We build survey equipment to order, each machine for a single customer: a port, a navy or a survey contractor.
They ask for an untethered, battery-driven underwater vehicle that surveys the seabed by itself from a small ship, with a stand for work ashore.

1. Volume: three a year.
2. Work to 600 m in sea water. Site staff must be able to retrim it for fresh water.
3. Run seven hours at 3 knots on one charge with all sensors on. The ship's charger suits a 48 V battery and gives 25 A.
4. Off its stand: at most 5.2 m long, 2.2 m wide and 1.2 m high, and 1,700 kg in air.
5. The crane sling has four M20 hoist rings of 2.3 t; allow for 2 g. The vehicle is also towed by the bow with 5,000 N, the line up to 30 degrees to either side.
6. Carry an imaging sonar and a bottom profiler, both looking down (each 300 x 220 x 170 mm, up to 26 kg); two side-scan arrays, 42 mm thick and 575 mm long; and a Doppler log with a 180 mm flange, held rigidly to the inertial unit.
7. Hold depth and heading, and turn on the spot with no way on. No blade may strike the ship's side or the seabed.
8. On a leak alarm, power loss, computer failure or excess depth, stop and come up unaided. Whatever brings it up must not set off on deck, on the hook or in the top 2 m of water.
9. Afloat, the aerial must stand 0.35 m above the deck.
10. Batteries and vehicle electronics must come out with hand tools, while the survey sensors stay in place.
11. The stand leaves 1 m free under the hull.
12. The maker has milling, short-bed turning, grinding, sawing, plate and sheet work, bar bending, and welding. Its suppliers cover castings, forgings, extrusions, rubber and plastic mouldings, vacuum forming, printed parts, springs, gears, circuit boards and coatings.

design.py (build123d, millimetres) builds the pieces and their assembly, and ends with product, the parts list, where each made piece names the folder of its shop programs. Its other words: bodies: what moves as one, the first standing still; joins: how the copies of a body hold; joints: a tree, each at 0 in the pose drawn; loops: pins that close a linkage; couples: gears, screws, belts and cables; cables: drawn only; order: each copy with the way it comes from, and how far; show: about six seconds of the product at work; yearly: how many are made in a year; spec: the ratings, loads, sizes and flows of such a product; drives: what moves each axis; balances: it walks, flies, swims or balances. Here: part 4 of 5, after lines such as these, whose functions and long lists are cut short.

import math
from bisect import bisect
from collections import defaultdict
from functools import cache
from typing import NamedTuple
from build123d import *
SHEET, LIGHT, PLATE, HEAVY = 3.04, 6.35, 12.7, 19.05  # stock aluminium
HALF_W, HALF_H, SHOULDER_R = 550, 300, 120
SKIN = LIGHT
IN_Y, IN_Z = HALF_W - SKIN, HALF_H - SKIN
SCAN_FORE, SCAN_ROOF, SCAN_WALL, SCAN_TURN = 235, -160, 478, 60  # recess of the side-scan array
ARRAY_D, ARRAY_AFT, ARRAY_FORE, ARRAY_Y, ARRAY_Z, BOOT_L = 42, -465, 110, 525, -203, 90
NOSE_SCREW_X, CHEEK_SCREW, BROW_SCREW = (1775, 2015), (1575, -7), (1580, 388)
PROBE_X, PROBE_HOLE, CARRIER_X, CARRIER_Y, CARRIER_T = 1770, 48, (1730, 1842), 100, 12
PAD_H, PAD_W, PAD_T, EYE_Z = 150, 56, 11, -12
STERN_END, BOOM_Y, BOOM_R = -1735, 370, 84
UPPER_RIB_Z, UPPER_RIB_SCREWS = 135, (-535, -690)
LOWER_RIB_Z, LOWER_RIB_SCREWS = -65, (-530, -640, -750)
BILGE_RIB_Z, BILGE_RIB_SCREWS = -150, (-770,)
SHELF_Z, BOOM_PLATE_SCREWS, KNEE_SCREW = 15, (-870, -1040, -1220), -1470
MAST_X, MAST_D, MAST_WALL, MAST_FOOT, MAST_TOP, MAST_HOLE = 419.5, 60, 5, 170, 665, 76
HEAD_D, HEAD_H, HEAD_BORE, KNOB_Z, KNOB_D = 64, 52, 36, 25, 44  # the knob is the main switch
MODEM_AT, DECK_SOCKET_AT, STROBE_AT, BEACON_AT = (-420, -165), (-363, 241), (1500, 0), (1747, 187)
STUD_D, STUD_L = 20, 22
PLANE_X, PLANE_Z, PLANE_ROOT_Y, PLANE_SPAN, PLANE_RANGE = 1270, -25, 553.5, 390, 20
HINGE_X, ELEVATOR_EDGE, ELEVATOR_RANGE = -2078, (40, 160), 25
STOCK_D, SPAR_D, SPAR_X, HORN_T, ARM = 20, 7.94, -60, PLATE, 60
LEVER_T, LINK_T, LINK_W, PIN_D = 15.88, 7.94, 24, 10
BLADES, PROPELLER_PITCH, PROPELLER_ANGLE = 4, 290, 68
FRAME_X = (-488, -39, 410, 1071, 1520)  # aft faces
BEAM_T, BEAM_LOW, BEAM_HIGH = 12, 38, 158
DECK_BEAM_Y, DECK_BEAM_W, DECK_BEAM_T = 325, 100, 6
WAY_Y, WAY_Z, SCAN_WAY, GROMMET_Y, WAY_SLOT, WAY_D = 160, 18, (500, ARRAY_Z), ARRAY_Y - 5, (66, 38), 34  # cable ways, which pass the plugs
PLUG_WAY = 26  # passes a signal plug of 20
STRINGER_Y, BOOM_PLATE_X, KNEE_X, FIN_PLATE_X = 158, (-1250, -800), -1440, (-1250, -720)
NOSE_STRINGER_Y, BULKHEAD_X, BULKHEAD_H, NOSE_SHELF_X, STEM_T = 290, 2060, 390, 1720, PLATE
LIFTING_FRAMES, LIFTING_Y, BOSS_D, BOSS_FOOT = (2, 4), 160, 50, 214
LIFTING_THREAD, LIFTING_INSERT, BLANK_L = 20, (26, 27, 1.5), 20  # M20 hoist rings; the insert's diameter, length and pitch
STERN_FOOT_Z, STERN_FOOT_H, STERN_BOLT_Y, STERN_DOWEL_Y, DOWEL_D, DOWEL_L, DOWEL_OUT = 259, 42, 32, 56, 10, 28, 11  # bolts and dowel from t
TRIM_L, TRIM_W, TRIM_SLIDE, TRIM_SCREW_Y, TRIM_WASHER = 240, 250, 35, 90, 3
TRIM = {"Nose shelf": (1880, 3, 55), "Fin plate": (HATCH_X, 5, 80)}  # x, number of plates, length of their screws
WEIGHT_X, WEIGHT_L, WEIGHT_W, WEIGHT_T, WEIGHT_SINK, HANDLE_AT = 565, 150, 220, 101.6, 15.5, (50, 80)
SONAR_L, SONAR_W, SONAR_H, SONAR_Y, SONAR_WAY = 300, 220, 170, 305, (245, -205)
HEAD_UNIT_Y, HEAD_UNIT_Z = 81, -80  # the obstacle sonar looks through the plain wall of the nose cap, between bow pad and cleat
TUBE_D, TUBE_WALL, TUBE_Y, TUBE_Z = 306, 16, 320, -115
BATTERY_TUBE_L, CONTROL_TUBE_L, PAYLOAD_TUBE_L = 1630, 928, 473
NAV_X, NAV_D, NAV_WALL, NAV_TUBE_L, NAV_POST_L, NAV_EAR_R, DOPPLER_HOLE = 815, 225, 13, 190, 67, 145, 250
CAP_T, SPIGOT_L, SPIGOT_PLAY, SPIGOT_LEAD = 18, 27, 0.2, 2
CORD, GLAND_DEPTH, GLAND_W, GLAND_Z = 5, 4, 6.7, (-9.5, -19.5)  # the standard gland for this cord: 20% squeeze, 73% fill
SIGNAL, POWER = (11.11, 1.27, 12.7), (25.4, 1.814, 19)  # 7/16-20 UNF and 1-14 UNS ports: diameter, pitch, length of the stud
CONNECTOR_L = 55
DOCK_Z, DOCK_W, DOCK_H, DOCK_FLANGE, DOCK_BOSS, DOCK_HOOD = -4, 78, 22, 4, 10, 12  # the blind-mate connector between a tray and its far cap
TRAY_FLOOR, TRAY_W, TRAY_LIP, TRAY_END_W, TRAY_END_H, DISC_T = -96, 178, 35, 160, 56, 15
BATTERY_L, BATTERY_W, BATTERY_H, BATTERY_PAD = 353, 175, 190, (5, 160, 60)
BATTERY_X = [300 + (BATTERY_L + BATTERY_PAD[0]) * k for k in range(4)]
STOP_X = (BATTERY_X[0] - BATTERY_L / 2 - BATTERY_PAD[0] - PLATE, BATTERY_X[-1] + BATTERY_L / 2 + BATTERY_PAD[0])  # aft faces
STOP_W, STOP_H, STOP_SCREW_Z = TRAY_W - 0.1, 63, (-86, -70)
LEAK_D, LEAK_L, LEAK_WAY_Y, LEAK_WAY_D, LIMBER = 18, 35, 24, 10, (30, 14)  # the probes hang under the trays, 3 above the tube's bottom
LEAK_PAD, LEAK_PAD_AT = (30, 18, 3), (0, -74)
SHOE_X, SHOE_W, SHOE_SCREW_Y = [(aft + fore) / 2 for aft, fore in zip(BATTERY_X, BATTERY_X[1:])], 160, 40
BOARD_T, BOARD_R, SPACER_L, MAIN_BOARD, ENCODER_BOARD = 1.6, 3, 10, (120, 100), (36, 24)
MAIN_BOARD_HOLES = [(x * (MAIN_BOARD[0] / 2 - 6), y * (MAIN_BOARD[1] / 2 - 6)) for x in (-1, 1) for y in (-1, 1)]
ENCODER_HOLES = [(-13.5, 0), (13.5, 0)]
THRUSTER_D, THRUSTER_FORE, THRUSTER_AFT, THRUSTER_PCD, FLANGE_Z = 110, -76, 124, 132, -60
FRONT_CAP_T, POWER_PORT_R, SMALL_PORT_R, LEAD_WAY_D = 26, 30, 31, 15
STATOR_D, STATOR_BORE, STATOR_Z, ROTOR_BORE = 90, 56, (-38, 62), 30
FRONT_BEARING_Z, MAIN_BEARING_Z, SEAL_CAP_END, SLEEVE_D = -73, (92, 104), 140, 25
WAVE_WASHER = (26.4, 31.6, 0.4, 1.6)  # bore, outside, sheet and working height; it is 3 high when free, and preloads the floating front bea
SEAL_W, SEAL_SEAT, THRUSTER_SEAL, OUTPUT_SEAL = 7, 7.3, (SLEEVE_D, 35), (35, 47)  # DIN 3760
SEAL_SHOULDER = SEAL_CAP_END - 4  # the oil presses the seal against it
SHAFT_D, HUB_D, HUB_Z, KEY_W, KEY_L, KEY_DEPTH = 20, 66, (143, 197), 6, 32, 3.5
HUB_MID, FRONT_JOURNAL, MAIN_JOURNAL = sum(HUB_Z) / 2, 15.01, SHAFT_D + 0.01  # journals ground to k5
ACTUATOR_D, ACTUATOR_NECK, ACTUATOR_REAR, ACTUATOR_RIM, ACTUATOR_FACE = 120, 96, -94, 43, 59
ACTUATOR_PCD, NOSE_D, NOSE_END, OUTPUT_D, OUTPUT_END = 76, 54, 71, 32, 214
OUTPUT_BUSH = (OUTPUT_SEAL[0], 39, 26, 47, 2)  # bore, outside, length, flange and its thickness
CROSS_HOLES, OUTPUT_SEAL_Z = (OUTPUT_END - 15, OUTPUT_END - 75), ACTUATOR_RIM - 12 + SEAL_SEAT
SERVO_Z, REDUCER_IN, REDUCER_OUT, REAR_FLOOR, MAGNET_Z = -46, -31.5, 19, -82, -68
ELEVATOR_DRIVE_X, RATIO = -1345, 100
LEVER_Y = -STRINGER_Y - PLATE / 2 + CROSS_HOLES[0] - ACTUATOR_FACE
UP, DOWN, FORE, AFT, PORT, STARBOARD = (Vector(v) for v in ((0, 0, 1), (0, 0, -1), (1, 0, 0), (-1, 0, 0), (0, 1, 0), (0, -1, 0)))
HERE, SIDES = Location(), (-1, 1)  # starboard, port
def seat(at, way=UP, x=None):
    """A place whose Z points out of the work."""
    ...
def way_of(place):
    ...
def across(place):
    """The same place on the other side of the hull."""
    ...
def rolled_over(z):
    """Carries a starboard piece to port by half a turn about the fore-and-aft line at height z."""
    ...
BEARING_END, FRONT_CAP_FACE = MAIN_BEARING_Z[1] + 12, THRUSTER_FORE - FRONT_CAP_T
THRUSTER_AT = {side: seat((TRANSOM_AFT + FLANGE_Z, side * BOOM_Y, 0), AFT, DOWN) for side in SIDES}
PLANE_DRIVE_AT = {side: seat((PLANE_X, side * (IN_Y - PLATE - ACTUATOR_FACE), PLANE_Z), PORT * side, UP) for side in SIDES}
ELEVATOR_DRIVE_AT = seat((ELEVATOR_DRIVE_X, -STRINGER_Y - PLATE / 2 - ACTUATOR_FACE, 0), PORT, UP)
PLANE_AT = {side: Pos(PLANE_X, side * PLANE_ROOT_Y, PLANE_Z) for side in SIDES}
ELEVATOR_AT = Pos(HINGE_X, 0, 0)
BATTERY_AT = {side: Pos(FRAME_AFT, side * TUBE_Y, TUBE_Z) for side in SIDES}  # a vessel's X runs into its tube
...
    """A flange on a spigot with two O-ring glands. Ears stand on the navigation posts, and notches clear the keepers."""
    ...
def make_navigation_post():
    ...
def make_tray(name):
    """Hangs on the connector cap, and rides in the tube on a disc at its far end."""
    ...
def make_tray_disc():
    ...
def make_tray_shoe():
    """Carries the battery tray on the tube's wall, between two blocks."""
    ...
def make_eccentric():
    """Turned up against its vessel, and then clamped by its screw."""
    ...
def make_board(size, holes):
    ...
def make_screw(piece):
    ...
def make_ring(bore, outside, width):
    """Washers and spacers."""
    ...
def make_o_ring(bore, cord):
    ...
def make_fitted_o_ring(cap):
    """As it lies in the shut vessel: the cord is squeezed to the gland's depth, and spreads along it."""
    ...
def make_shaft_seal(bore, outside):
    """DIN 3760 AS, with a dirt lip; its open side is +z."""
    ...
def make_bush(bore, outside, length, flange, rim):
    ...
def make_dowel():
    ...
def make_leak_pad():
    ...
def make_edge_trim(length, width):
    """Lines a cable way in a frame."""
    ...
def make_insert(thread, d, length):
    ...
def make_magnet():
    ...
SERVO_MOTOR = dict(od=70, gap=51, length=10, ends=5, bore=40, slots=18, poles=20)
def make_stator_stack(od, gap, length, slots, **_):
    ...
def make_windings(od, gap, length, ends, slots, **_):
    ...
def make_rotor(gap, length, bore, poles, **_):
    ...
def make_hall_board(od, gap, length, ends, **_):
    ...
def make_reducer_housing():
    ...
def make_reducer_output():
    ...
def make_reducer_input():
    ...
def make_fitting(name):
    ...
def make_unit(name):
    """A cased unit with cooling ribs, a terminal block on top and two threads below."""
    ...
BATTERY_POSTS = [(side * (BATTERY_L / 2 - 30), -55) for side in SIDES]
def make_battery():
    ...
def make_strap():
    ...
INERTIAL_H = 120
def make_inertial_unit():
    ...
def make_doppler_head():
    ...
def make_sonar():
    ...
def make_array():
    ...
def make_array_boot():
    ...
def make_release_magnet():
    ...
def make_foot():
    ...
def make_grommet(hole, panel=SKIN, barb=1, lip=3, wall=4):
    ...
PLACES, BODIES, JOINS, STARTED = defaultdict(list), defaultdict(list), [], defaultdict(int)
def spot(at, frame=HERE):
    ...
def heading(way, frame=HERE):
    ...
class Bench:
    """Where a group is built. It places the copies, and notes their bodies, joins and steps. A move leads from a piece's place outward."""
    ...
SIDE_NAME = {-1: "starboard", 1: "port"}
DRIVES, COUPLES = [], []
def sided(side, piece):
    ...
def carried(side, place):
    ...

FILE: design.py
def build_stand(bench):
    bench.put("Stand base", at=BASE_AT)
    bench.fit("Foot", [BASE_AT * place for place in FOOT_SEATS], 20)
    for at in POST_AT:
        bench.put("Stand post", UP * 50, at=at)
    bench.screw(BASE_SCREWS, at=BASE_AT)
    for at in POST_AT:
        bench.put("Saddle", UP * 30, at=at)
        bench.screw(POST_SCREW, at=at)


def build_frame():
    """TIG welded in a jig. Its holes are drilled and tapped afterwards, those for the skin through the panels, which are clamped on."""
    bench = Bench()
    keel = bench.put("Keel")
    frames = [bench.put(name, UP * 40, weld=[keel]) for name in FRAMES]
    bench.put("Mast socket", UP * 140, weld=[frames[2]])
    for k, at in enumerate(LIFTING_AT):
        bench.put("Lifting boss", UP * 100, at=at, weld=[frames[LIFTING_FRAMES[k // 2] - 1]])
    for side in SIDES:
        out = PORT * side
        beam = bench.put("Side beam", out * 30, at=carried(side, Pos(0, 2 * IN_Y - BEAM_T, 0)), weld=frames)
        bench.put("Plane bracket", out * 30, at=carried(side, rolled_over(PLANE_Z)), weld=[beam, *frames[3:]])
        recess = bench.put(sided(side, "scan recess"), out * 90, weld=frames[:2])
        bench.put("Recess end", out * 90, at=carried(side, Pos(2 * SCAN_FORE + LIGHT, 0, 0) * Rot(0, 0, 180)), weld=[recess])
        bench.put("Upper rib", AFT * 30, at=carried(side, rolled_over(UPPER_RIB_Z)), weld=frames[:1])
        bench.put("Lower rib", AFT * 30, at=carried(side, rolled_over(LOWER_RIB_Z)), weld=frames[:1])
        bench.put("Cheek rib", FORE * 30, at=carried(side, rolled_over(CHEEK_SCREW[1])), weld=frames[4:])
        bench.put("Bilge rib", AFT * 30, at=carried(side, rolled_over(BILGE_RIB_Z)), weld=frames[:1])
        bench.put("Brow lug", FORE * 30, at=carried(side, Pos(0, 2 * BROW_SCREW[1], 0)), weld=frames[4:])
    bench.fit("Lifting insert", [at * Pos(0, 0, -0.5) for at in LIFTING_AT], 40)
    JOINS.extend([dowel, frames[0], "press"] for dowel in bench.fit("Dowel", [place * Pos(0, 0, DOWEL_OUT - DOWEL_L) for place in DOWEL_SEATS], 30))
    return bench


def dress_cap(name, frame):
    """A cap with its O-rings and fittings, on a bench of its own."""
    bench, cap = Bench(frame), CAPS[name]
    bench.put(name)
    for z in GLAND_Z:
        bench.put("Vessel O-ring" if cap.d == TUBE_D else "Navigation O-ring", at=Pos(0, 0, z), in_place="opened")
    for x, y, fitting in cap.ports:
        bench.put(fitting, UP * 25, at=Pos(x, y, CAP_T))
    if cap.anode:
        bench.put("Anode", UP * 80, at=Pos(*cap.anode, CAP_T))
        bench.screw(CAP_ANODE_SCREWS[name])
    if cap.dock:
        bench.put("Dock socket", DOWN * 20, at=DOCK_SOCKET_AT)
        bench.screw(DOCK_SOCKET_SCREWS[name])
    return bench


def load_tray(bench, tray):
    floor = bench.put(tray, FORE * 30)
    bench.screw(TRAY_SCREWS[tray])
    bench.put("Tray disc", FORE * 20, at=Pos(tray_end(TRAYS[tray]), 0, 0))
    bench.screw(DISC_SCREWS[tray])
    bench.fit("Leak probe", [seat((x, 0, TRAY_FLOOR - SHEET), DOWN, FORE) for x in LEAK_X[tray]], 30)
    bench.screw(LEAK_SCREWS[tray])
    bench.fit("Tray grommet", [seat((LEAK_X[tray][0], LEAK_WAY_Y, TRAY_FLOOR))], 10)
    if tray != "Battery tray":
        bench.put("Dock plug", AFT * 20, at=dock_plug_at(TRAYS[tray]))
        bench.screw(DOCK_PLUG_SCREWS, at=dock_plug_at(TRAYS[tray]))
    for unit, x, y in RACKS[tray][::-1]:
        under_dock = x + UNITS[unit][0] / 2 > dock_plug_at(TRAYS[tray]).position.X - DOCK_FLANGE - DOCK_HOOD
        moves = (AFT * 30, UP * 150) if under_dock else (UP * 150,)
        bench.put(unit, *moves, at=Pos(x, y, TRAY_FLOOR))
    bench.screw(RACK_SCREWS[tray])
    if tray == "Control tray":
        bench.fit("Spacer", [MAIN_BOARD_AT * Pos(x, y, -SPACER_L) for x, y in MAIN_BOARD_HOLES], 120)
        bench.put("Management board", UP * 120, at=MAIN_BOARD_AT)
        bench.screw(MAIN_BOARD_SCREWS)
    if tray == "Battery tray":
        for x in SHOE_X:
            bench.put("Tray shoe", DOWN * 30, at=Pos(x - DISC_T / 2, 0, 0))
        bench.screw(SHOE_SCREWS)
        pad_at = lambda x: Pos(x, 0, TRAY_FLOOR + STOP_H)
        stop = bench.put("Battery stop", UP * 70, at=Pos(STOP_X[0], 0, 0))
        bench.screw(STOP_SCREWS[0])
        bench.put("Battery pad", FORE * 10, at=pad_at(STOP_X[0] + PLATE), glue=[stop])
        for x in BATTERY_X:
            battery = bench.put("Battery", UP * 150, at=Pos(x, 0, TRAY_FLOOR))
            bench.put("Battery pad", FORE * 10, at=pad_at(x + BATTERY_L / 2), glue=[battery])
            bench.put("Battery strap", at=Pos(x, 0, 0), in_place="tied", tie=[battery, floor])
        bench.put("Battery stop", UP * 70, at=Pos(STOP_X[1], 0, 0))
        bench.screw(STOP_SCREWS[1])


def build_navigation_vessel():
    length, near, far = TUBES["Navigation tube"]
    core, bench = dress_cap(near, NAV_AT * NEAR_CAP), Bench(NAV_AT)
    bench.steps = core.steps
    core.put("Doppler O-ring", UP * 10, at=Pos(0, 0, CAP_T + DOPPLER_GLAND[1] / 2))
    core.put("Doppler log", UP * 30, at=Pos(0, 0, CAP_T))
    core.screw(DOPPLER_SCREWS)
    core.put("Inertial unit", DOWN * 30, at=seat((0, 0, -SPIGOT_L), DOWN, FORE))
    core.screw(INERTIAL_SCREWS)
    core.put("Leak pad", DOWN * 20, at=seat((*LEAK_PAD_AT, -SPIGOT_L), DOWN, FORE))
    core.screw(LEAK_PAD_SCREW)
    bench.put("Navigation tube", FORE * (length + 10), at=TUBE_AT)
    bench.screw(CAP_SCREWS[near], at=NEAR_CAP)
    bench.take("far cap", dress_cap(far, NAV_AT * far_cap(length)), FORE * 40)
    bench.screw(CAP_SCREWS[far], at=far_cap(length))
    return bench


def fit_vessel(hull, tube, frame, way):
    """The tube goes into the frame with its far cap, and stays there. The tray then slides into it on the near cap, as it does in service."""
    length, near, far = TUBES[tube]
    shell, rack = Bench(frame), Bench(frame)
    shell.put(tube, at=TUBE_AT)
    shell.take("far cap", dress_cap(far, frame * far_cap(length)), FORE * 70)
    shell.screw(CAP_SCREWS[far], at=far_cap(length))
    shell.fit("Keeper", KEEPERS_AT, 20)
    shell.fit(KEEPER_TUBE_SCREW.piece, [at * KEEPER_TUBE_SCREW.seats[0] for at in KEEPERS_AT], 32)
    hull.take("tube", shell, way * (length + 420))
    hull.fit(KEEPER_FRAME_SCREW.piece, [frame * at * KEEPER_FRAME_SCREW.seats[0] for at in KEEPERS_AT], 32)
    rack.steps = dress_cap(near, frame * NEAR_CAP).steps
    load_tray(rack, tube.replace("tube", "tray"))
    hull.take("tray", rack, way * (length + 420))
    hull.screw(CAP_SCREWS[near], at=frame * NEAR_CAP)


def build_thruster(side):
    frame, body = THRUSTER_AT[side], f"{SIDE_NAME[side]} propeller"
    spin, stator_at = Rot(0, 0, -side * PROPELLER_ANGLE), Pos(0, 0, STATOR_Z[0])
    bench, spindle = Bench(frame), Bench(frame * spin, body)
    housing = bench.put("Thruster housing")
    stator = [bench.place(piece, stator_at) for piece in ("Thruster stator", "Thruster windings")]
    bench.step(stator, DOWN * 170)
    JOINS.append([stator[0], housing, "glue"])
    shaft = spindle.put("Propeller shaft")
    rotor = spindle.put("Thruster rotor", DOWN * 150, at=stator_at, glue=[shaft])
    bench.take("thruster spindle", spindle, DOWN * 320)

    def bearing(name, z, move):
        rings = [bench.place(f"{name} inner ring", Pos(0, 0, z), body), bench.place(f"{name} outer ring", Pos(0, 0, z))]
        bench.step(rings, move)
        JOINS.append([rings[0], shaft, "press"])
    for z in MAIN_BEARING_Z:
        bearing("Main bearing", z, UP * 140)
    bearing("Front bearing", FRONT_BEARING_Z, DOWN * 30)
    cap = Bench(frame)
    cap.put("Thruster front cap")
    cap.put("Wave washer", UP * 20, at=Pos(0, 0, FRONT_BEARING_Z - WAVE_WASHER[-1]))
    cap.put("Front cap O-ring", at=Pos(0, 0, THRUSTER_FORE + 5.6), in_place="opened")
    for fitting, place in zip((LARGE, "Compensator", VENT), THRUSTER_PORTS):
        cap.fit(fitting, [place], 25)
    bench.take("thruster front cap", cap, DOWN * 30)
    bench.screw(FRONT_CAP_SCREWS)
    bench.put("Seal sleeve", UP * 120, body=body, glue=[shaft])
    bench.put("Seal cap O-ring", UP * 110, at=Pos(0, 0, THRUSTER_AFT - 1.65))
    sealed = Bench(frame)
    sealed.put("Shaft seal", DOWN * 30, at=seat((0, 0, SEAL_SHOULDER), DOWN), press=[sealed.put("Seal cap")])
    bench.take("seal cap", sealed, UP * 120)
    bench.screw(SEAL_CAP_SCREWS)
    DRIVES.append({"joint": body, "by": [stator[0], rotor], "rated": 13, "peak": 26, "speed": 4500})
    return bench


def fit_propeller(hull, side):
    frame, body = THRUSTER_AT[side] * Rot(0, 0, -side * PROPELLER_ANGLE), f"{SIDE_NAME[side]} propeller"
    bench, propeller = Bench(frame, body), Bench(frame, body)
    bench.steps = hull.steps
    bench.put("Key", FORE * 10, at=Pos(SHAFT_D / 2 - KEY_DEPTH, 0, HUB_MID))
    hub = propeller.put("Propeller hub")
    for angle in BLADE_ANGLES:
        at = Rot(0, 0, angle) * Pos(0, 0, HUB_MID)
        propeller.put("Left-hand blade" if side > 0 else "Right-hand blade", FORE.rotate(Axis.Z, angle) * 25, at=at, glue=[hub])
    propeller.screw(BLADE_SCREWS)
    bench.take("propeller", propeller, UP * 160)
    bench.put("Propeller washer", UP * 35, at=Pos(0, 0, HUB_Z[1]))
    bench.put("Propeller nut", UP * 35, at=Pos(0, 0, HUB_Z[1] + 3))


def build_actuator(frame, output):
    """Frameless motor, strain wave reducer and absolute encoder, in oil. output: the body and joint that it turns."""
    turning, motor_at = f"{output} rotor", seat((0, 0, SERVO_Z), DOWN, FORE)
    bench, gear, spindle, rear = Bench(frame), Bench(frame), Bench(frame, output), Bench(frame)
    housing = bench.put("Actuator housing")
    stator = [bench.place(piece, motor_at) for piece in ("Servo stator", "Servo windings", "Servo Hall board")]
    bench.step(stator, DOWN * 70)
    JOINS.append([stator[0], housing, "glue"])
    reducer = [gear.place("Reducer housing"), gear.place("Reducer output", body=output), gear.place("Reducer input", body=turning)]
    gear.step(reducer)
    hub = gear.put("Rotor hub", DOWN * 20, body=turning)
    gear.screw(HUB_SCREWS, body=turning)
    rotor = gear.put("Servo rotor", DOWN * 25, at=motor_at, body=turning, glue=[hub])
    bench.take("reducer", gear, UP * 120)
    bench.screw(REDUCER_SCREWS)
    shaft = spindle.put("Output shaft")
    rod = spindle.put("Encoder rod", DOWN * 30, glue=[shaft])
    spindle.put("Encoder magnet", DOWN * 10, at=Pos(0, 0, MAGNET_Z), glue=[rod])
    bench.take("output spindle", spindle, UP * 130)
    bench.screw(OUTPUT_SCREWS, body=output)
    front = Bench(frame)
    cap = front.put("Output cap")
    front.put("Output cap O-ring", at=Pos(0, 0, ACTUATOR_RIM - 5.9), in_place="opened")
    front.put("Output seal", DOWN * 15, at=seat((0, 0, OUTPUT_SEAL_Z), DOWN), press=[cap])
    front.put("Output bush", UP * 30, at=Pos(0, 0, NOSE_END), press=[cap])
    bench.take("output cap", front, UP * 200)
    bench.screw(OUTPUT_CAP_SCREWS)
    rear.put("Rear cap")
    rear.put("Rear cap O-ring", at=Pos(0, 0, ACTUATOR_REAR + 5.6), in_place="opened")
    rear.fit("Spacer", [Pos(x, y, REAR_FLOOR) for x, y in ENCODER_HOLES], 20)
    rear.put("Encoder board", UP * 20, at=ENCODER_BOARD_AT)
    rear.screw(ENCODER_SCREWS)
    for fitting, place in zip((SMALL, "Compensator", VENT), ACTUATOR_PORTS):
        rear.fit(fitting, [place], 20)
    bench.take("rear cap", rear, DOWN * 40)
    bench.screw(REAR_CAP_SCREWS)
    DRIVES.append({"joint": output, "by": [stator[0], rotor], "rated": 40, "peak": 82, "speed": 30})
    COUPLES.append({"follows": turning, "drive": output, "ratio": -RATIO, "between": [reducer[2], reducer[1]], "unit": True})
    return bench


def build_stern_frame():
    bench, root = Bench(), Pos(0, 2 * STRINGER_Y, 0)
    plate = bench.put("Fin plate")
    stringers = [bench.put("Stern stringer", PORT * side * 30, at=carried(side, root), weld=[plate]) for side in SIDES]
    knees = []
    for side, stringer in zip(SIDES, stringers):
        bench.put("Boom plate", PORT * side * 30, at=carried(side, rolled_over(SHELF_Z)), weld=[stringer])
        knees.append(bench.put("Boom knee", PORT * side * 30, at=carried(side, rolled_over(SHELF_Z)), weld=[stringer]))
        lug = across(KNEE_LUG_SEAT) if side > 0 else KNEE_LUG_SEAT
        bench.put("Knee lug", DOWN * 30, at=seat(lug.position, way_of(lug), UP), weld=knees[-1:])
        for name, z in STERN_FEET.items():
            bench.put(name, FORE * 30, at=carried(side, rolled_over(z)), weld=[stringer])
    transom = bench.put("Transom", AFT * 30, weld=stringers + knees)
    bench.put("Fin", UP * 320, weld=[plate, transom])
    return bench


def build_nose_frame():
    bench, eye = Bench(), Bench()
    bulkhead = bench.put("Bulkhead")
    shelf = bench.put("Nose shelf", AFT * 30, weld=[bulkhead])
    for side in SIDES:
        bench.put("Nose stringer", PORT * side * 30, at=carried(side, Pos(0, 2 * NOSE_STRINGER_Y, 0)), weld=[bulkhead, shelf])
    stem = eye.put("Stem")
    eye.put("Bow eye", FORE * 110, weld=[stem])
    for side in SIDES:
        eye.put("Stem gusset", PORT * side * 30, at=carried(side, rolled_over(EYE_Z)), weld=[stem])
    bench.take("bow eye", eye, FORE * 30)
    bench.screw(STEM_SCREWS, GUSSET_SCREWS)
    return bench


def build_guard(side):
    bench, axis = Bench(), Pos(0, side * BOOM_Y, 0)
    collar = bench.put("Guard collar", at=THRUSTER_AT[side])
    struts = [bench.put(name, UP.rotate(Axis.X, angle) * 30, at=axis * Rot(angle, 0, 0), weld=[collar])
              for name, angle in (("Outer strut", -90 * side), ("Skeg", 180), ("Inner strut", 90 * side))]
    ring = bench.put("Guard ring", AFT * 60, at=axis, weld=struts)
    for angle in (0, 180):
        bench.put("Tail lug", AFT * 50, at=axis * Rot(angle, 0, 0), weld=[ring])
    return bench


def build_plane(side):
    bench, over = Bench(PLANE_AT[side], f"{SIDE_NAME[side]} plane"), Rot(180, 0, 0)
    lower = bench.put(sided(side, "plane lower half"), at=over)
    socket = bench.put("Plane socket", UP * 40, at=Rot(0, 0, 90 - 90 * side), glue=[lower])
    upper = bench.put(sided(side, "plane upper half"), UP * 40, glue=[lower, socket])
    bench.put("Plane tip", PORT * side * 20, at=Rot(90 - 90 * side, 0, 0) * Pos(0, PLANE_SPAN, 0), glue=[lower, upper])
    return bench

def build_elevator():
    bench = Bench(ELEVATOR_AT, "elevator")
    horn = bench.put("Horn")
    rods = [bench.put(piece, PORT * 480, at=Pos(x, 0, 0), glue=[horn]) for piece, x in (("Elevator stock", 0), ("Elevator spar", SPAR_X))]
    for side in SIDES:
        at = Pos(0, side * (HORN_T + ELEVATOR_SPAN) / 2, 0)
        lower = bench.put("Elevator half", DOWN * 30, at=at * Rot(180, 0, 0), glue=rods)
        bench.put("Elevator half", UP * 30, at=at, glue=[lower, *rods])
    return bench


def with_inserts(piece, seats):
    bench = Bench()
    body = bench.put(piece)
    JOINS.extend([insert, body, "press"] for insert in bench.fit("Insert", seats, 12))
    return bench


def fit_float(bench, piece, screw_set, side, way, at=HERE):
    bench.put(piece, way * 300, at=at)
    bench.fit("Float washer", [place * Pos(0, 0, -FLOAT_WASHER) for place in screw_set.seats if side * place.position.Y >= 0], 240)
    bench.fit(screw_set.piece, [place for place in screw_set.seats if side * place.position.Y >= 0], 290)


def fit_trim(hull, shelf):
    x, count, _ = TRIM[shelf]
    for k in range(count):
        hull.put("Trim plate", DOWN * 330, at=Pos(x, 0, SHELF_UNDER - k * PLATE))
    hull.fit("Trim washer", [place * Pos(0, 0, -TRIM_WASHER) for place in TRIM_SCREWS[shelf].seats], 200)
    hull.screw(TRIM_SCREWS[shelf])


def build_mid_body(hull):
    hull.take("frame", build_frame(), UP * 50)
    for at in POST_AT:
        hull.screw(SADDLE_SCREWS, at=at)
    for side in SIDES:
        hull.fit("Cable grommet", [seat((SCAN_FORE, side * GROMMET_Y, ARRAY_Z), AFT)], 15)
        array = [hull.place("Side-scan array", carried(side, rolled_over(ARRAY_Z))), hull.place("Array boot", seat((ARRAY_FORE, side * ARRAY_Y, ARRAY_Z), FORE))]
        hull.step(array, PORT * side * 90)
    hull.screw(ARRAY_SCREWS)
    for piece, (y, z), xs in (("Slot trim", (WAY_Y, WAY_Z), FRAME_X[::3]), ("Round trim", SCAN_WAY, FRAME_X[2:])):
        hull.fit(piece, [seat((x, side * y, z), AFT, PORT) for x in xs for side in SIDES], 30)
    release = Bench()
    release.put("Bridge")
    magnet = release.put("Release magnet", DOWN * 150, at=Pos(WEIGHT_X, 0, BRIDGE_UNDER))
    release.screw(MAGNET_SCREWS)
    hull.take("release", release, UP * 600)
    hull.screw(BRIDGE_SCREWS)
    weight = Bench(WEIGHT_AT)
    weight.put("Drop weight")
    weight.put("Armature", UP * 20, at=Pos(0, 0, WEIGHT_T), magnet=[magnet])
    weight.screw(WEIGHT_SCREW)
    hull.take("drop weight", weight, DOWN * 140)
    hull.put("Safety bar", DOWN * 30)
    hull.screw(SAFETY_SCREWS)
    hull.fit("Navigation post", NAV_POSTS, 600)
    hull.take("navigation vessel", build_navigation_vessel(), UP * 600)
    hull.screw(NAV_SCREWS, at=NAV_AT * NEAR_CAP)
    for side in SIDES:
        hull.take("actuator", build_actuator(PLANE_DRIVE_AT[side], f"{SIDE_NAME[side]} plane"), STARBOARD * side * 280, UP * 400)
        hull.screw(MOUNT_SCREWS, at=PLANE_DRIVE_AT[side])
        hull.put(("Imaging sonar", "Bottom profiler")[side > 0], DOWN * 200, at=SONAR_AT[side])
    hull.screw(SONAR_SCREWS)
    for seats, screw_set in zip(ECCENTRIC_SEATS.values(), ECCENTRIC_SCREWS):
        hull.fit("Eccentric", seats, 30)
        hull.fit("Eccentric washer", [place * Pos(0, 0, DISC_T) for place in seats], 30)
        hull.screw(screw_set)
    for tube, frame, way in (("Battery tube", BATTERY_AT[-1], AFT), ("Battery tube", BATTERY_AT[1], AFT), ("Control tube", CONTROL_AT, AFT), ("Payload tube", PAYLOAD_AT, FORE)):
        fit_vessel(hull, tube, frame, way)
    mast = Bench()
    mast.put("Mast head", UP * 30, at=HEAD_AT, weld=[mast.put("Mast")])
    hull.take("mast", mast, UP * 140)
    hull.screw(MAST_SCREWS)


def build_stern(hull):
    hull.take("stern frame", build_stern_frame(), AFT * 320)
    hull.screw(*STERN_BOLTS)
    for side in SIDES:
        hull.take("thruster", build_thruster(side), AFT * 200)
        hull.screw(THRUSTER_SCREWS, at=THRUSTER_AT[side], lead=95)
    hull.take("actuator", build_actuator(ELEVATOR_DRIVE_AT, "elevator lever"), STARBOARD * 600)
    hull.screw(MOUNT_SCREWS, at=ELEVATOR_DRIVE_AT)
    lever_at = Pos(ELEVATOR_DRIVE_X, LEVER_Y, 0)
    linkage = Bench(Pos(ELEVATOR_DRIVE_X, LINK_Y, -ARM), "link")
    link = linkage.put("Link")
    for x, way in ((0, STARBOARD), (-LINK_L, PORT)):
        linkage.put("Link bush", way * 15, at=seat(FORE * x + way * LINK_T / 2, way), press=[link])
    linkage.put("Lever", STARBOARD * 20, at=Pos(0, LEVER_Y - LINK_Y, ARM), body="elevator lever")
    linkage.fit("Shoulder screw", [seat((0, LEVER_Y + LEVER_T / 2 - LINK_Y, 0), PORT)], 30, "elevator lever")
    hull.take("linkage", linkage, PORT * 45, DOWN * 300)
    hull.screw(LEVER_SCREW, at=lever_at, body="elevator lever")
    for name, screw_set in CLIP_SCREWS.items():
        seats = [seat(place.position - way_of(place) * CLIP_WALL, way_of(place), PORT * math.copysign(1, place.position.Y)) for place in screw_set.seats]
        hull.fit(name, seats, HALF_H)
        hull.screw(screw_set, lead=HALF_H)
    hull.fit("Anode", [place * Pos(0, 0, -ANODE_T) for place in STERN_ANODE_SCREWS.seats], 40)
    hull.screw(STERN_ANODE_SCREWS)
    fit_float(hull, "Keel float", STERN_FLOAT_SCREWS["Keel float"], 0, DOWN)
    for name in ("Upper boom float", "Lower boom float", "Fin float"):
        for side in SIDES:
            fit_float(hull, sided(side, name.lower()), STERN_FLOAT_SCREWS[name], side, UP * STERN_FLOATS[name][0])


def build_nose(hull):
    hull.take("nose frame", build_nose_frame(), FORE * 120)
    hull.screw(NOSE_BOLTS)
    hull.put("Obstacle sonar", FORE * 60, at=HEAD_UNIT_AT)
    hull.screw(HEAD_UNIT_SCREWS)
    fit_trim(hull, "Nose shelf")
    hull.fit("Anode", [place * Pos(0, 0, -ANODE_T) for place in NOSE_ANODE_SCREWS.seats], 40)
    hull.screw(NOSE_ANODE_SCREWS)
    fit_float(hull, "Nose float", NOSE_FLOAT_SCREWS, 0, UP)
    for side in SIDES:
        fit_float(hull, sided(side, "cheek float"), CHEEK_FLOAT_SCREWS, side, PORT * side)
        fit_float(hull, "Chin float", CHIN_FLOAT_SCREWS, side, DOWN, carried(side, Pos(0, sum(CHIN_FLOAT_Y), 0)))


def close_hull(hull):
    for side in SIDES:
        for bay, (aft, fore) in enumerate(BAYS):
            at = Pos((aft + fore) / 2, 0, 0) * Rot(0, 0, 90 - 90 * side)
            if bay < 3:
                hull.put("Long flank float" if bay == 2 else "Flank float", PORT * side * 200, at=at)
            hull.put("Long side float" if bay == 2 else "Side float", UP * 300, at=at)
    for number in range(1, 5):
        hull.put(f"Centre float {number}", UP * 300 if number not in (2, 3) else UP * 720)
    for side in SIDES:
        hull.put("Deck beam", UP * 30, at=carried(side, Pos(0, 2 * DECK_BEAM_Y, 0)))
    hull.screw(DECK_BEAM_SCREWS)
    for side in SIDES:
        out, belly = PORT * side, Bench()
        belly.put(sided(side, "belly"))
        belly.fit("Flood port", [across(FLOOD_PORT_AT) if side > 0 else FLOOD_PORT_AT], 15)
        hull.take("belly", belly, out * 420)
        hull.screw(*BELLY_SCREWS, side=side)
        hull.put(sided(side, "root plate"), out * 160)
        hull.put("Strip", out * 20, at=carried(side, rolled_over(STRIP_Z)))
        hull.put(sided(side, "shoulder"), (out + UP) * 200)
        hull.screw(*ROOT_SCREWS, STRIP_SCREWS, *SHOULDER_SCREWS, side=side)
    deck = Bench()
    deck.put("Deck cover")
    deck.put("Acoustic modem", UP * 30, at=Pos(*MODEM_AT, HALF_H))
    deck.put("Deck socket", UP * 30, at=Pos(*DECK_SOCKET_AT, HALF_H))
    deck.step([deck.place("Strobe", Pos(*STROBE_AT, HALF_H)), deck.place("Strobe lens", Pos(*STROBE_AT, HALF_H + STROBE_H))], UP * 30)
    deck.fit("Deck nut", [seat((*at, IN_Z), DOWN) for at in (MODEM_AT, DECK_SOCKET_AT, STROBE_AT)], 25)
    hull.take("deck", deck, UP * 480)
    hull.screw(DECK_SCREWS, STROBE_SCREWS)
    hull.fit("Lifting blank", [at * Pos(0, 0, -0.5) for at in LIFTING_AT], 30)
    # The mast's lead was laid before the floats. Its tails are plugged into probe and switch through the open head, and the aerial shuts this
    hull.fit("Mast probe", [HEAD_AT * HORN_AT], 20)
    hull.fit("Main switch", [HEAD_AT * KNOB_AT], 20)
    hull.put("Aerial", UP * 20, at=HEAD_AT * Pos(0, 0, HEAD_H))
    hull.screw(AERIAL_SCREWS, at=HEAD_AT)
    for up, piece in ((-1, "Lower stern shell"), (1, "Upper stern shell")):
        hull.put(piece, UP * up * 380)
        fast, sliding = STERN_SHELL_SCREWS[up]
        hull.screw(*fast)
        hull.fit("Shell bush", [place for screw_set in sliding for place in screw_set.seats], 12)
        hull.screw(*sliding)
    nose = Bench()
    nose.put("Nose barrel")
    nose.take("probe carrier", with_inserts("Probe carrier", CARRIER_INSERTS), DOWN * 100, AFT * 350)
    nose.screw(CARRIER_SCREWS)
    nose.fit("Water probe", [PROBE_AT * Pos(0, 0, -LINER)], 30)
    nose.step([nose.place("Beacon", BEACON_SEAT), nose.place("Beacon lens", BEACON_SEAT * Pos(0, 0, BEACON_H))], way_of(BEACON_SEAT) * 30)
    nose.fit("Deck nut", [place * Rot(180, 0, 0) for place in (BEACON_SEAT * Pos(0, 0, -SKIN - 0.3), PROBE_AT * Pos(0, 0, -LINER - CARRIER_T - 0.05))], 25)
    for side in SIDES:
        nose.take("cleat", with_inserts(sided(side, "cleat"), [place for place in CLEAT_INSERTS if side * place.position.Y > 0]), AFT * 760)
    nose.screw(BARREL_CLEAT_SCREWS)
    hull.take("nose", nose, FORE * 900)
    hull.screw(*NOSE_SCREWS)
    hull.put("Nose cap", FORE * 180)
    hull.screw(CAP_CLEAT_SCREWS)
    hull.put("Bow pad", FORE * 130)
    hull.screw(*PAD_SCREWS)


def fit_foils(hull):
    for side in SIDES:
        hull.take("guard", build_guard(side), AFT * 440)
        hull.screw(COLLAR_SCREWS, at=THRUSTER_AT[side])
        fit_propeller(hull, side)
    for side in SIDES:
        at, tail = carried(side, Rot(180, 0, 0)), Bench()
        plate = tail.put("Tail plate", at=at)
        tail.put("Tail bush", STARBOARD * side * 25, at=at * seat((HINGE_X, -TAIL_Y, 0), PORT), press=[plate])
        hull.take("tail plate", tail, PORT * side * 40)
        hull.screw(TAIL_SCREWS, at=at)
        if side < 0:
            hull.take("elevator", build_elevator(), PORT * 25, AFT * 250)
    hull.fit("Shoulder screw", [ELEVATOR_AT * seat((0, -HORN_T / 2, -ARM), STARBOARD)], 30, "elevator")
    for side in SIDES:
        hull.take("bow plane", build_plane(side), PORT * side * 160)
        hull.screw(PLANE_SCREWS, at=PLANE_AT[side] * Rot(0, 0, 90 - 90 * side), body=f"{SIDE_NAME[side]} plane")


def trim_stern(hull):
    """Last of all, and again for each site and payload."""
    fit_trim(hull, "Fin plate")
    hull.put("Trim hatch", way_of(HATCH_AT) * 30)
    hull.screw(TRIM_HATCH_SCREWS)


STROBE_H, BEACON_H = 78, 30
VEHICLE = Bench()
for stage in (build_stand, build_mid_body, build_stern, build_nose, close_hull, fit_foils, trim_stern):
    stage(VEHICLE)


# ---------------------------------------------------------------- cables
def cable(d, *corners, frame=HERE, finish="black rubber"):
    """A cable along straight runs between the corners, bent round each at three diameters."""
    corners = [Vector(corner) for corner in corners]
    ways = [(b - a).normalized() for a, b in zip(corners, corners[1:])]
    points = [(corners[0], ways[0])]
    for corner, before, after in zip(corners[1:], ways, ways[1:]):
        lead = max(3 * d * math.tan(math.radians(before.get_angle(after)) / 2), d)
        points += [(corner - before * lead, before), (corner + after * lead, after)]
    points.append((corners[-1], ways[-1]))
    return {"d": d, "finish": finish, "through": [["hull", spot(at, frame), heading(way, frame)] for at, way in points]}


def plug(cap, k, end, out=CAP_T + CONNECTOR_L):
    """Where the cable leaves port k of a cap that lies at end."""
    return (end * Pos(*CAPS[cap].ports[k][:2], out)).position


def wet_cables():
    control = lambda k: plug("Control cap", k, CONTROL_AT * NEAR_CAP)
    front = lambda k: plug("Control front cap", k, CONTROL_AT * far_cap(CONTROL_TUBE_L))
    payload = lambda k: plug("Payload cap", k, PAYLOAD_AT * NEAR_CAP)
    level = lambda at, x: (x, at.Y, at.Z)
    clipped = lambda name: SHELF_Z + CLIPS[name][1].Z * (PLATE / 2 + CLIP_WALL + CLIPS[name][0] / 2)
    tip = lambda frame, place: (frame * place * Pos(0, 0, CONNECTOR_L)).position
    runs = []
    for k, side in enumerate(SIDES):
        pack, bus = plug("Battery cap", 0, BATTERY_AT[side] * NEAR_CAP), control(k)
        runs.append(cable(16, pack, level(pack, -625), level(bus, -625), bus))
        drive, motor = control(2 + k), tip(THRUSTER_AT[side], THRUSTER_PORTS[0])
        runs.append(cable(16, drive, level(drive, -675), (-675, side * CLIP_Y, clipped("Power clip")), (-1420, side * CLIP_Y, clipped("Power clip")), level(motor, -1560), motor))
        drive, motor = front(k), tip(PLANE_DRIVE_AT[side], ACTUATOR_PORTS[0])
        runs.append(cable(8, drive, level(drive, 570), (680, side * (WAY_Y + 10), WAY_Z), (motor.X, side * (WAY_Y + 10), WAY_Z), (motor.X, side * 260, motor.Z), motor))
        end = payload(k)
        runs.append(cable(6, (ARRAY_FORE + BOOT_L, side * ARRAY_Y, ARRAY_Z), (220, side * (ARRAY_Y - 2), ARRAY_Z), (270, side * (ARRAY_Y - 8), ARRAY_Z), (350, side * SCAN_WAY[0], ARRAY_Z),
                          (1590, side * SCAN_WAY[0], ARRAY_Z), (1660, side * 340, -185), (1660, side * 200, -185), level(end, 1660), end))
        end = payload(2 + k)
        runs.append(cable(8, (FRAME_X[4], side * SONAR_WAY[0], SONAR_WAY[1]), (1700, side * SONAR_WAY[0], SONAR_WAY[1]), level(end, 1700), end))
    runs.append(cable(8, HEAD_UNIT_AT.position, (1750, HEAD_UNIT_Y, HEAD_UNIT_Z), level(payload(4), 1660), payload(4)))
    drive, motor = control(6), tip(ELEVATOR_DRIVE_AT, ACTUATOR_PORTS[0])
    runs.append(cable(8, drive, level(drive, -640), (-640, drive.Y, 12), (-640, -CLIP_Y, 12), (-740, -CLIP_Y, clipped("Signal clip")),
                      (motor.X + 50, -CLIP_Y, clipped("Signal clip")), (motor.X, -440, motor.Z), motor))
    for k, (x, y), d in ((5, MODEM_AT, 6), (4, DECK_SOCKET_AT, 12)):
        start, way = control(k), math.copysign(WAY_Y, y)
        runs.append(cable(d, start, level(start, -605), (-605, way, WAY_Z), (-455, way, WAY_Z), (x, y, WAY_Z + (0 if y < 0 else 10)), (x, y, HALF_H - STUD_L)))
    lid = (NAV_AT * far_cap(NAV_TUBE_L) * Pos(0, 55, CAP_T + 14)).position
    runs.append(cable(8, front(2), level(front(2), 570), level(lid, 660), lid))
    splice, gap_x = HEAD_AT.position + DOWN * 30, MAST_X + 26  # a moulded splice with three tails
    for place, depth in ((HORN_AT, 13), (KNOB_AT, 14)):
        runs.append(cable(3, *[(HEAD_AT * place * Pos(0, 0, -depth - run)).position for run in (0, 13)], splice))
    runs.append(cable(3, HEAD_AT.position + Vector(-6, 6, HEAD_H - 4), splice))
    runs.append(cable(8, splice, (MAST_X, 0, MAST_FOOT - 10), (gap_x, 0, MAST_FOOT - 55), (gap_x, 0, 60), (gap_x, WAY_Y, 60), (gap_x, WAY_Y, 0), (545, WAY_Y, 0),
                      level(front(3), 545), front(3)))
    runs.append(cable(5, front(4), level(front(4), WEIGHT_X), (WEIGHT_X, MAGNET_LEAD_Y, BRIDGE_UNDER)))
    link = plug("Payload rear cap", 0, PAYLOAD_AT * far_cap(PAYLOAD_TUBE_L))
    runs.append(cable(8, front(5), level(front(5), 580), (700, 135, -30), (900, 135, -30), level(link, 960), link))
    probe = PROBE_AT * Pos(0, 0, -LINER - PROBE_STUD)
    runs.append(cable(5, probe.position, (probe * Pos(0, 0, -28)).position, (NOSE_WAY_X, 0, 232), level(payload(5), NOSE_WAY_X), payload(5)))
    return runs


CORE = {1.5: 3, 4: 4.5, 6: 5, 10: 6, 25: 9}  # single cores: mm2 of copper, and diameter over the insulation
RED, BLACK, ORANGE, GREY, YELLOW_WIRE = (f"{colour} plastic" for colour in ("red", "black", "orange", "grey", "yellow"))
PINS, POWER_PINS = CAP_T - SIGNAL[2], CAP_T - POWER[2]  # where a connector's tails begin
DOCK_WAYS, DOCK_TOP = (-17, 17, -6, 6, -28, 28), DOCK_Z + DOCK_H / 2  # where the leads of each port enter a dock's hoods


def terminal(tray, unit, u=0, v=0, number=0):
    """On a unit's terminal block, u along and v across from its middle."""
    _, x, y = [entry for entry in RACKS[tray] if entry[0] == unit][number]
    return Vector(x + u, y + v, TRAY_FLOOR + UNITS[unit][2])


def jumper(d, a, b, level, frame, finish):
    return cable(d, a, (a.X, a.Y, level), (b.X, b.Y, level), b, frame=frame, finish=finish)


def lead(d, cap, k, end, to, level, frame, finish=GREY, pin=(0, 0)):
    """From port k of a cap to a terminal; pin: the core's place in the port."""
    start, bend = (plug(cap, k, end, out) + Vector(0, *pin) for out in (POWER_PINS if CAPS[cap].ports[k][2] == LARGE else PINS, -SPIGOT_L - 2 * d))
    return cable(d, start, bend, (to.X, to.Y, level), to, frame=frame, finish=finish)


def dock_tails(tube, k, frame):
    """From port k of a far cap to the socket on that cap."""
    length, _, cap = TUBES[tube]
    start, bend = (plug(cap, k, far_cap(length), out) for out in (PINS, -SPIGOT_L - 18))
    over = [(bend.X, DOCK_WAYS[k], DOCK_TOP + 21)] if bend.Y != DOCK_WAYS[k] else []
    return cable(5 if over else 4, start, bend, *over, (bend.X, DOCK_WAYS[k], DOCK_TOP), frame=frame, finish=GREY)


def dock_way(tube, k, pin=(0, 0)):
    """Where a core of the far cap's port k leaves the plug on the tray."""
    return Vector(dock_plug_at(TUBES[tube][0]).position.X - DOCK_FLANGE - DOCK_HOOD / 2 + pin[1], DOCK_WAYS[k] + pin[0], DOCK_TOP)


def probe_wires(tray, frame, level, *on):
    """The two leak probes of a tray, side by side on one pair, which rises through the tray to level and runs on through those corners."""
    (near, far), low = LEAK_X[tray], TRAY_FLOOR - SHEET - LEAK_L + 9
    return [cable(2, (far - LEAK_D / 2, 0, low), (near + LEAK_D / 2, 0, low), frame=frame, finish=YELLOW_WIRE),
            cable(2, (near, LEAK_D / 2, low + 8), (near, LEAK_WAY_Y, low + 8), (near, LEAK_WAY_Y, level), *on, frame=frame, finish=YELLOW_WIRE)]


def control_wires():
    at, board = lambda *where: terminal("Control tray", *where), lambda x, y: MAIN_BOARD_AT.position + Vector(x, y, 14)
    aft = lambda d, k, to, level, *look: lead(d, "Control cap", k, NEAR_CAP, to, level, CONTROL_AT, *look)
    fore = lambda d, k, to, level, finish=GREY, pin=(0, 0): jumper(d, dock_way("Control tube", k, pin), to, level, CONTROL_AT, finish)
    link = lambda d, a, b, level, finish=RED: jumper(d, a, b, level, CONTROL_AT, finish)
    pair = lambda d, a, b, level: [link(d, a + PORT * side * d * 0.6, b + PORT * side * d * 0.6, level, finish) for side, finish in zip(SIDES, (RED, BLACK))]
    fuses_in, fuses_out = lambda v: at("Fuse block", -8, v), lambda v: at("Fuse block", 8, v)
    runs = [link(CORE[25], at("Main contactor", -7, -20), at("Contactor", -7, -20), 14, RED), link(CORE[25], at("Contactor", 8, 20), fuses_in(10), 14),  # main bus, drive bus
            link(CORE[10], at("Main contactor", 8, -20), fuses_in(-40), 4), link(2, fuses_out(-20), at("Main contactor", 8, -6), -6),  # to the converter's fuse; the switch's supply
            *[dock_tails("Control tube", k, CONTROL_AT) for k in range(len(DOCK_WAYS))]]
    for k, side in enumerate(SIDES):  # battery banks, each on a pole of its own with a charging tap before it, and thrusters
        runs += [aft(CORE[10], k, at("Main contactor", -7, 16 + 8 * side), 42, RED, (0, 3.5)), aft(CORE[10], k, fuses_in(side * 74), 0, BLACK, (0, -3.5))]
        runs += [link(CORE[4], at("Main contactor", 8, 16 + 8 * side), fuses_in(38 + 6 * side), 4), link(CORE[4], at("Charge isolator", 8, 8 * side - 10), fuses_out(46 + 4 * side), 8),
                 aft(2, k, at("Charge isolator", 0, 16 + 4 * side), 48 + 3 * k, YELLOW_WIRE, (-5, 0))]  # the battery monitor's contact
        runs += pair(CORE[10], fuses_out(side * 62), at("Thruster drive", -8, side * 20, k), 4)
        runs += [aft(CORE[6], 2 + k, at("Thruster drive", 8, side * 10 + y * 2, k), 45 + z, ORANGE, (y, z)) for y, z in ((-3, -3), (3, -3), (0, 2))]
        runs += [aft(2.5, 2 + k, at("Thruster drive", 8, -side * 10, k), 55, GREY, (0, 6)), aft(2, k, board(2 + 5 * k, -42), 24 + 3 * k, YELLOW_WIRE, (5, 0))]
    for k in range(3):
        runs += pair(CORE[1.5], fuses_out(10 * k - 10), at("Foil drive", -8, 0, k), -2 + 4 * k)
    runs += [aft(6, 6, at("Foil drive", 8, 0, 2), 30), fore(6, 0, at("Foil drive", 8, 0, 0), 50), fore(6, 1, at("Foil drive", 8, 0, 1), 58)]
    for n, (unit, k) in enumerate((("Thruster drive", 0), ("Thruster drive", 1), ("Foil drive", 0), ("Foil drive", 1), ("Foil drive", 2))):
        runs += [link(2, at("Vehicle computer", -8, 4 * n - 60), at(unit, 0, 8, k), 62 + 3 * n, "green plastic"),  # the computer's field bus
                 link(2, at("Contactor", 11, 3 * n - 20), at(unit, 0, -8, k), 8 + 2 * n, YELLOW_WIRE)]  # safe torque off, beside the contactor's coil
    runs += [link(CORE[1.5], at("Contactor", -7, -8), at("Precharge unit", -8, -8), 20), link(CORE[1.5], at("Precharge unit", -8, 8), at("Contactor", 8, 10), 20),
             link(3, at("Precharge unit", 8, 0), board(-47.5, -15), 24, GREY), *pair(2, at("Contactor", -7, 12), board(-37, -42), 27)]  # precharge, mirror contact
    runs += [aft(CORE[4], 4, at("Charge isolator", -8, 0), 88, RED, (3, -3)), aft(CORE[4], 4, fuses_in(58), 84, BLACK, (-3, -3)),  # charging
             *pair(2, fuses_out(34), at("Standby charger", -8, 0), -10), *pair(2, at("Standby charger", 8, 0), at("Emergency battery", 0, 55), 26),
             *pair(CORE[1.5], fuses_out(27), at("Converter", -8, -10), -14)]
    runs += [*pair(CORE[4], at("Converter", 8, 10), at("Branch fuses", -8, 16), -8), *pair(2, at("Branch fuses", -8, -16), board(-45, 30), -30),  # 24 V
             *pair(2.5, at("Branch fuses", 8, -16), at("Vehicle computer", -8, 35), 22), *pair(2, at("Branch fuses", 8, -6), at("Blower"), 30),
             *pair(2.5, at("Emergency battery", 0, -55), board(45, -30), 24), *pair(2, at("Contactor", 8, 0), board(-45, -30), 18),
             link(3, at("Vehicle computer", -8, 0), board(45, 30), 22, GREY)]
    runs += [aft(3, 4, board(-45, 0), 96, YELLOW_WIRE, (3, 3)), fore(4, 4, board(45, 0), 28),  # arming plug, release
             *[aft(2, 8, board(24 + 2.5 * side, 43), 34, YELLOW_WIRE, (1.5 * side, 0)) for side in SIDES],  # pressure switch
             *[aft(2, 9, board(36 + 1.25 * side, -42), 37, YELLOW_WIRE, (1.5 * side, 0)) for side in SIDES],  # depth switch
             aft(2, 4, board(5, 43), 78, YELLOW_WIRE, (0, 6)),  # release test
             fore(3, 3, at("Main contactor", -7, -6), 92, YELLOW_WIRE, (0, 2)), fore(3, 3, board(-14, 43), 76, RED, (2, -2))]  # main switch, and the aerial's supply
    runs += [aft(4, k, at("Vehicle computer", 0, 10 * n), 100 - 4 * n, GREY, (-3, 3) if k == 4 else (0, 0)) for n, k in enumerate((4, 5, 7))]
    runs += [aft(2, 5, at("Branch fuses", 8, 4), 80, RED, (0, -3.5)), fore(3, 3, at("Vehicle computer", 8, -20), 70, GREY, (-2, -2))]
    for n, k in enumerate((2, 5)):  # navigation and payload vessels: data, supply and leak loop
        runs += [fore(4, k, at("Vehicle computer", 8, 20 * n), 45, GREY, (0, 2.5)), fore(4, k, at("Branch fuses", 8, 12 + 8 * n), 38, RED, (0, -2.5)),
                 fore(2, k, board(12 + 5 * n, -42), 33, YELLOW_WIRE, (3.5, 0))]
    return runs + probe_wires("Control tray", CONTROL_AT, -12, (board(22, -42).X, board(22, -42).Y, -12), board(22, -42))

def dry_wires():
    """Inside the other vessels and the drives."""
    at, leak_way = lambda *where: terminal("Payload tray", *where), dock_way("Payload tube", 5)
    runs = [jumper(2.5, at("Sonar computer", -8, y - 40), at("Blower", 0, y - 40), 40, PAYLOAD_AT, finish) for y, finish in ((-2, RED), (2, BLACK))]
    runs += [lead(4, "Payload cap", k, NEAR_CAP, at("Sonar transceiver" if k < 4 else "Sonar computer", 0, v), 62 + 4 * k, PAYLOAD_AT) for k, v in enumerate((60, -60, 25, -25, -20, 0))]
    runs += [dock_tails("Payload tube", 0, PAYLOAD_AT), jumper(5, dock_way("Payload tube", 0), at("Sonar computer", 8, -50), 60, PAYLOAD_AT, GREY),
             jumper(6, at("Sonar transceiver", 8, 45), at("Sonar computer", -8, 45), 50, PAYLOAD_AT, "blue plastic")]
    runs += probe_wires("Payload tray", PAYLOAD_AT, 45, (leak_way.X, leak_way.Y, 45), leak_way)
    post_z = TRAY_FLOOR + BATTERY_H - 12
    post = lambda k, end: Vector(BATTERY_X[k] + BATTERY_POSTS[end][0] + (9 if end else -9), BATTERY_POSTS[end][1], post_z)
    for frame in BATTERY_AT.values():  # four blocks in series, with the fuse in the plus lead
        fuse, mouth = terminal("Battery tray", "Fuse holder"), plug("Battery cap", 0, NEAR_CAP, POWER_PINS)
        runs += probe_wires("Battery tray", frame, 18, *[plug("Battery cap", 0, NEAR_CAP, out) + UP * 5.5 for out in (-SPIGOT_L - 8, POWER_PINS)])
        monitor, purge = lambda u, v: terminal("Battery tray", "Battery monitor", u, v), plug("Battery cap", 2, NEAR_CAP, PINS)
        runs += [lead(3, "Battery cap", 0, NEAR_CAP, monitor(-8, 10), -30, frame, YELLOW_WIRE, (0, -5.5)), jumper(2, fuse + Vector(-10, 18, 0), monitor(-8, -12), -44, frame, RED),
                 jumper(2, monitor(8, 0), Vector(BATTERY_X[1] + 40, 0, TRAY_FLOOR + BATTERY_H), 108, frame, YELLOW_WIRE),  # its temperature probe, on the second block
                 cable(6, purge, (STOP_X[1], purge.Y, purge.Z), frame=frame, finish="blue plastic")]  # the purge hose, tied to the straps, opens at the far end
        runs += [cable(8, post(k, 1), post(k + 1, 0), frame=frame, finish="red plastic") for k in range(3)]
        runs.append(cable(7, mouth + PORT * 3.5, (fuse.X - 10, 3.5, 0), (fuse.X - 10, fuse.Y, -15), fuse - FORE * 10, frame=frame, finish="red plastic"))
        runs.append(cable(7, fuse + FORE * 8, (fuse.X + 8, post(0, 0).Y, post_z), post(0, 0), frame=frame, finish="red plastic"))
        runs.append(cable(7, post(3, 1) + Vector(-9, -9, 0), post(3, 1) + Vector(-9, -38, -2), (BATTERY_X[3] + 147, -108, 20), (100, -108, 20), (55, -3.5, 0), mouth - PORT * 3.5, frame=frame))
    cap = NAV_AT * NEAR_CAP
    runs.append(cable(3, (*DOPPLER_WAY, CAP_T), (*DOPPLER_WAY, -55), (DOPPLER_WAY[0], 46, -90), frame=cap, finish="grey plastic"))
    runs.append(cable(4, plug("Navigation lid", 0, far_cap(NAV_TUBE_L), PINS), (SPIGOT_L + INERTIAL_H, 0, 45), frame=NAV_AT, finish=GREY))
    runs.append(cable(2, (10, LEAK_PAD_AT[1], -SPIGOT_L - LEAK_PAD[2]), (10, LEAK_PAD_AT[1], -155), (3.5, 45, -155), (3.5, 45, -NAV_TUBE_L - PINS), frame=cap, finish=YELLOW_WIRE))
    for frame in THRUSTER_AT.values():
        runs += [cable(CORE[6], (POWER_PORT_R + x, y, FRONT_CAP_FACE + POWER[2]), (POWER_PORT_R + x + 2, y, STATOR_Z[0] - 15), frame=frame, finish=ORANGE)
                 for x, y in ((-1.5, -2.6), (-1.5, 2.6), (3, 0))]
    for frame in (*PLANE_DRIVE_AT.values(), ELEVATOR_DRIVE_AT):
        runs += [cable(1.8, (x, 24, ACTUATOR_REAR - 3), (x, 24, -74), (x, 29, -66), (x, 29, SERVO_Z - 15), frame=frame, finish="orange plastic") for x in (-2, 0, 2)]
        runs.append(cable(1.5, (0, 21, ACTUATOR_REAR - 3), (0, 21, -71), (0, 12, -71), frame=frame, finish="grey plastic"))
    return runs


def copies(piece, shape):
    return [place * shape for place in PLACES[piece]]


if __name__ == "__main__":
    assembly = Compound(children=[
        *copies("Stand base", make_stand_base()),  # Stand base
        *copies("Foot", make_foot()),  # Foot
        *copies("Stand post", make_stand_post()),  # Stand post
        *copies("Cap screw M20x70", make_screw("Cap screw M20x70")),  # Cap screw M20x70
        *copies("Saddle", make_saddle()),  # Saddle
        *copies("Flush screw M12x40", make_screw("Flush screw M12x40")),  # Flush screw M12x40
        *copies("Keel", make_keel()),  # Keel
        *copies("Frame 1", make_frame(1)),  # Frame 1
        *copies("Frame 2", make_frame(2)),  # Frame 2
        *copies("Frame 3", make_frame(3)),  # Frame 3
        *copies("Frame 4", make_frame(4)),  # Frame 4
        *copies("Frame 5", make_frame(5)),  # Frame 5
        *copies("Mast socket", make_mast_socket()),  # Mast socket
        *copies("Lifting boss", make_lifting_boss()),  # Lifting boss
        *copies("Lifting insert", make_insert(LIFTING_THREAD, *LIFTING_INSERT[:2])),  # Lifting insert
        *copies("Dowel", make_dowel()),  # Dowel
        *copies("Side beam", make_side_beam()),  # Side beam
        *copies("Plane bracket", make_plane_bracket()),  # Plane bracket
        *copies("Starboard scan recess", make_scan_recess(-1)),  # Starboard scan recess
        *copies("Recess end", make_recess_end()),  # Recess end
        *copies("Upper rib", make_stern_rib("Upper rib", UPPER_RIB_Z, UPPER_RIB_SCREWS)),  # Upper rib
        *copies("Lower rib", make_stern_rib("Lower rib", LOWER_RIB_Z, LOWER_RIB_SCREWS)),  # Lower rib
        *copies("Cheek rib", make_cheek_rib()),  # Cheek rib
        *copies("Bilge rib", make_stern_rib("Bilge rib", BILGE_RIB_Z, BILGE_RIB_SCREWS)),  # Bilge rib
        *copies("Brow lug", make_brow_lug()),  # Brow lug
        *copies("Port scan recess", make_scan_recess(1)),  # Port scan recess
        *copies("Cap screw M12x25", make_screw("Cap screw M12x25")),  # Cap screw M12x25
        *copies("Cable grommet", make_grommet(PLUG_WAY)),  # Cable grommet
        *copies("Side-scan array", make_array()),  # Side-scan array
        *copies("Array boot", make_array_boot()),  # Array boot
        *copies("Cap screw M6x16", make_screw("Cap screw M6x16")),  # Cap screw M6x16
        *copies("Slot trim", make_edge_trim(*WAY_SLOT)),  # Slot trim
        *copies("Round trim", make_edge_trim(WAY_D, WAY_D)),  # Round trim
        *copies("Bridge", make_bridge()),  # Bridge
        *copies("Release magnet", make_release_magnet()),  # Release magnet
        *copies("Cap screw M8x16", make_screw("Cap screw M8x16")),  # Cap screw M8x16
        *copies("Cap screw M8x20", make_screw("Cap screw M8x20")),  # Cap screw M8x20
        *copies("Drop weight", make_drop_weight()),  # Drop weight
        *copies("Armature", make_armature()),  # Armature
        *copies("Cap screw M12x100", make_screw("Cap screw M12x100")),  # Cap screw M12x100
        *copies("Safety bar", make_safety_bar()),  # Safety bar
        *copies("Navigation post", make_navigation_post()),  # Navigation post
        *copies("Navigation base", make_cap("Navigation base")),  # Navigation base
        *copies("Navigation O-ring", make_fitted_o_ring("Navigation base")),  # Navigation O-ring
        *copies("Doppler O-ring", make_o_ring(*DOPPLER_RING)),  # Doppler O-ring
        *copies("Doppler log", make_doppler_head()),  # Doppler log
        *copies("Cap screw M6x25", make_screw("Cap screw M6x25")),  # Cap screw M6x25
        *copies("Inertial unit", make_inertial_unit()),  # Inertial unit
        *copies("Leak pad", make_leak_pad()),  # Leak pad
        *copies("Cap screw M6x20", make_screw("Cap screw M6x20")),  # Cap screw M6x20
        *copies("Navigation tube", make_tube("Navigation tube")),  # Navigation tube
        *copies("Hex screw M5x45", make_screw("Hex screw M5x45")),  # Hex screw M5x45
        *copies("Navigation lid", make_cap("Navigation lid")),  # Navigation lid
        *copies("Angled connector", make_fitting("Angled connector")),  # Angled connector
        *copies("Vent plug", make_fitting("Vent plug")),  # Vent plug
        *copies("Cap screw M8x100", make_screw("Cap screw M8x100")),  # Cap screw M8x100
        *copies("Actuator housing", make_turned("Actuator housing")),  # Actuator housing
        *copies("Servo stator", make_stator_stack(**SERVO_MOTOR)),  # Servo stator
        *copies("Servo windings", make_windings(**SERVO_MOTOR)),  # Servo windings
        *copies("Servo Hall board", make_hall_board(**SERVO_MOTOR)),  # Servo Hall board
        *copies("Reducer housing", make_reducer_housing()),  # Reducer housing
        *copies("Reducer output", make_reducer_output()),  # Reducer output
        *copies("Reducer input", make_reducer_input()),  # Reducer input
        *copies("Rotor hub", make_turned("Rotor hub")),  # Rotor hub
        *copies("Cap screw M3x10", make_screw("Cap screw M3x10")),  # Cap screw M3x10
        *copies("Servo rotor", make_rotor(**SERVO_MOTOR)),  # Servo rotor
        *copies("Cap screw M3x16", make_screw("Cap screw M3x16")),  # Cap screw M3x16
        *copies("Output shaft", make_turned("Output shaft")),  # Output shaft
        *copies("Encoder rod", make_encoder_rod()),  # Encoder rod
        *copies("Encoder magnet", make_magnet()),  # Encoder magnet
        *copies("Cap screw M4x12", make_screw("Cap screw M4x12")),  # Cap screw M4x12
        *copies("Output cap", make_turned("Output cap")),  # Output cap
        *copies("Output cap O-ring", make_o_ring(96, 2.5)),  # Output cap O-ring
        *copies("Shaft seal", make_shaft_seal(*THRUSTER_SEAL)),  # Shaft seal
        *copies("Output seal", make_shaft_seal(*OUTPUT_SEAL)),  # Output seal
        *copies("Output bush", make_bush(*OUTPUT_BUSH)),  # Output bush
        *copies("Cap screw M4x20", make_screw("Cap screw M4x20")),  # Cap screw M4x20
        *copies("Rear cap", make_turned("Rear cap")),  # Rear cap
        *copies("Rear cap O-ring", make_o_ring(66, 2.5)),  # Rear cap O-ring
        *copies("Spacer", make_ring(3.2, 6, SPACER_L)),  # Spacer
        *copies("Encoder board", make_board(ENCODER_BOARD, ENCODER_HOLES)),  # Encoder board
        *copies("Cap screw M3x20", make_screw("Cap screw M3x20")),  # Cap screw M3x20
        *copies("Signal connector", make_fitting("Signal connector")),  # Signal connector
        *copies("Compensator", make_fitting("Compensator")),  # Compensator
        *copies("Cap screw M4x25", make_screw("Cap screw M4x25")),  # Cap screw M4x25
        *copies("Flush screw M6x20", make_screw("Flush screw M6x20")),  # Flush screw M6x20
        *copies("Imaging sonar", make_sonar()),  # Imaging sonar
        *copies("Bottom profiler", make_sonar()),  # Bottom profiler
        *copies("Cap screw M8x35", make_screw("Cap screw M8x35")),  # Cap screw M8x35
        *copies("Eccentric", make_eccentric()),  # Eccentric
        *copies("Eccentric washer", make_ring(8.4, 16, ECCENTRIC_WASHER)),  # Eccentric washer
        *copies("Cap screw M8x30", make_screw("Cap screw M8x30")),  # Cap screw M8x30
        *copies("Battery cap", make_cap("Battery cap")),  # Battery cap
        *copies("Vessel O-ring", make_fitted_o_ring("Battery cap")),  # Vessel O-ring
        *copies("Power connector", make_fitting("Power connector")),  # Power connector
        *copies("Battery tray", make_tray("Battery tray")),  # Battery tray
        *copies("Tray disc", make_tray_disc()),  # Tray disc
        *copies("Fuse holder", make_unit("Fuse holder")),  # Fuse holder
        *copies("Catalyst", make_unit("Catalyst")),  # Catalyst
        *copies("Cap screw M4x10", make_screw("Cap screw M4x10")),  # Cap screw M4x10
        *copies("Tray shoe", make_tray_shoe()),  # Tray shoe
        *copies("Flush screw M4x16", make_screw("Flush screw M4x16")),  # Flush screw M4x16
        *copies("Battery", make_battery()),  # Battery
        *copies("Battery strap", make_strap()),  # Battery strap
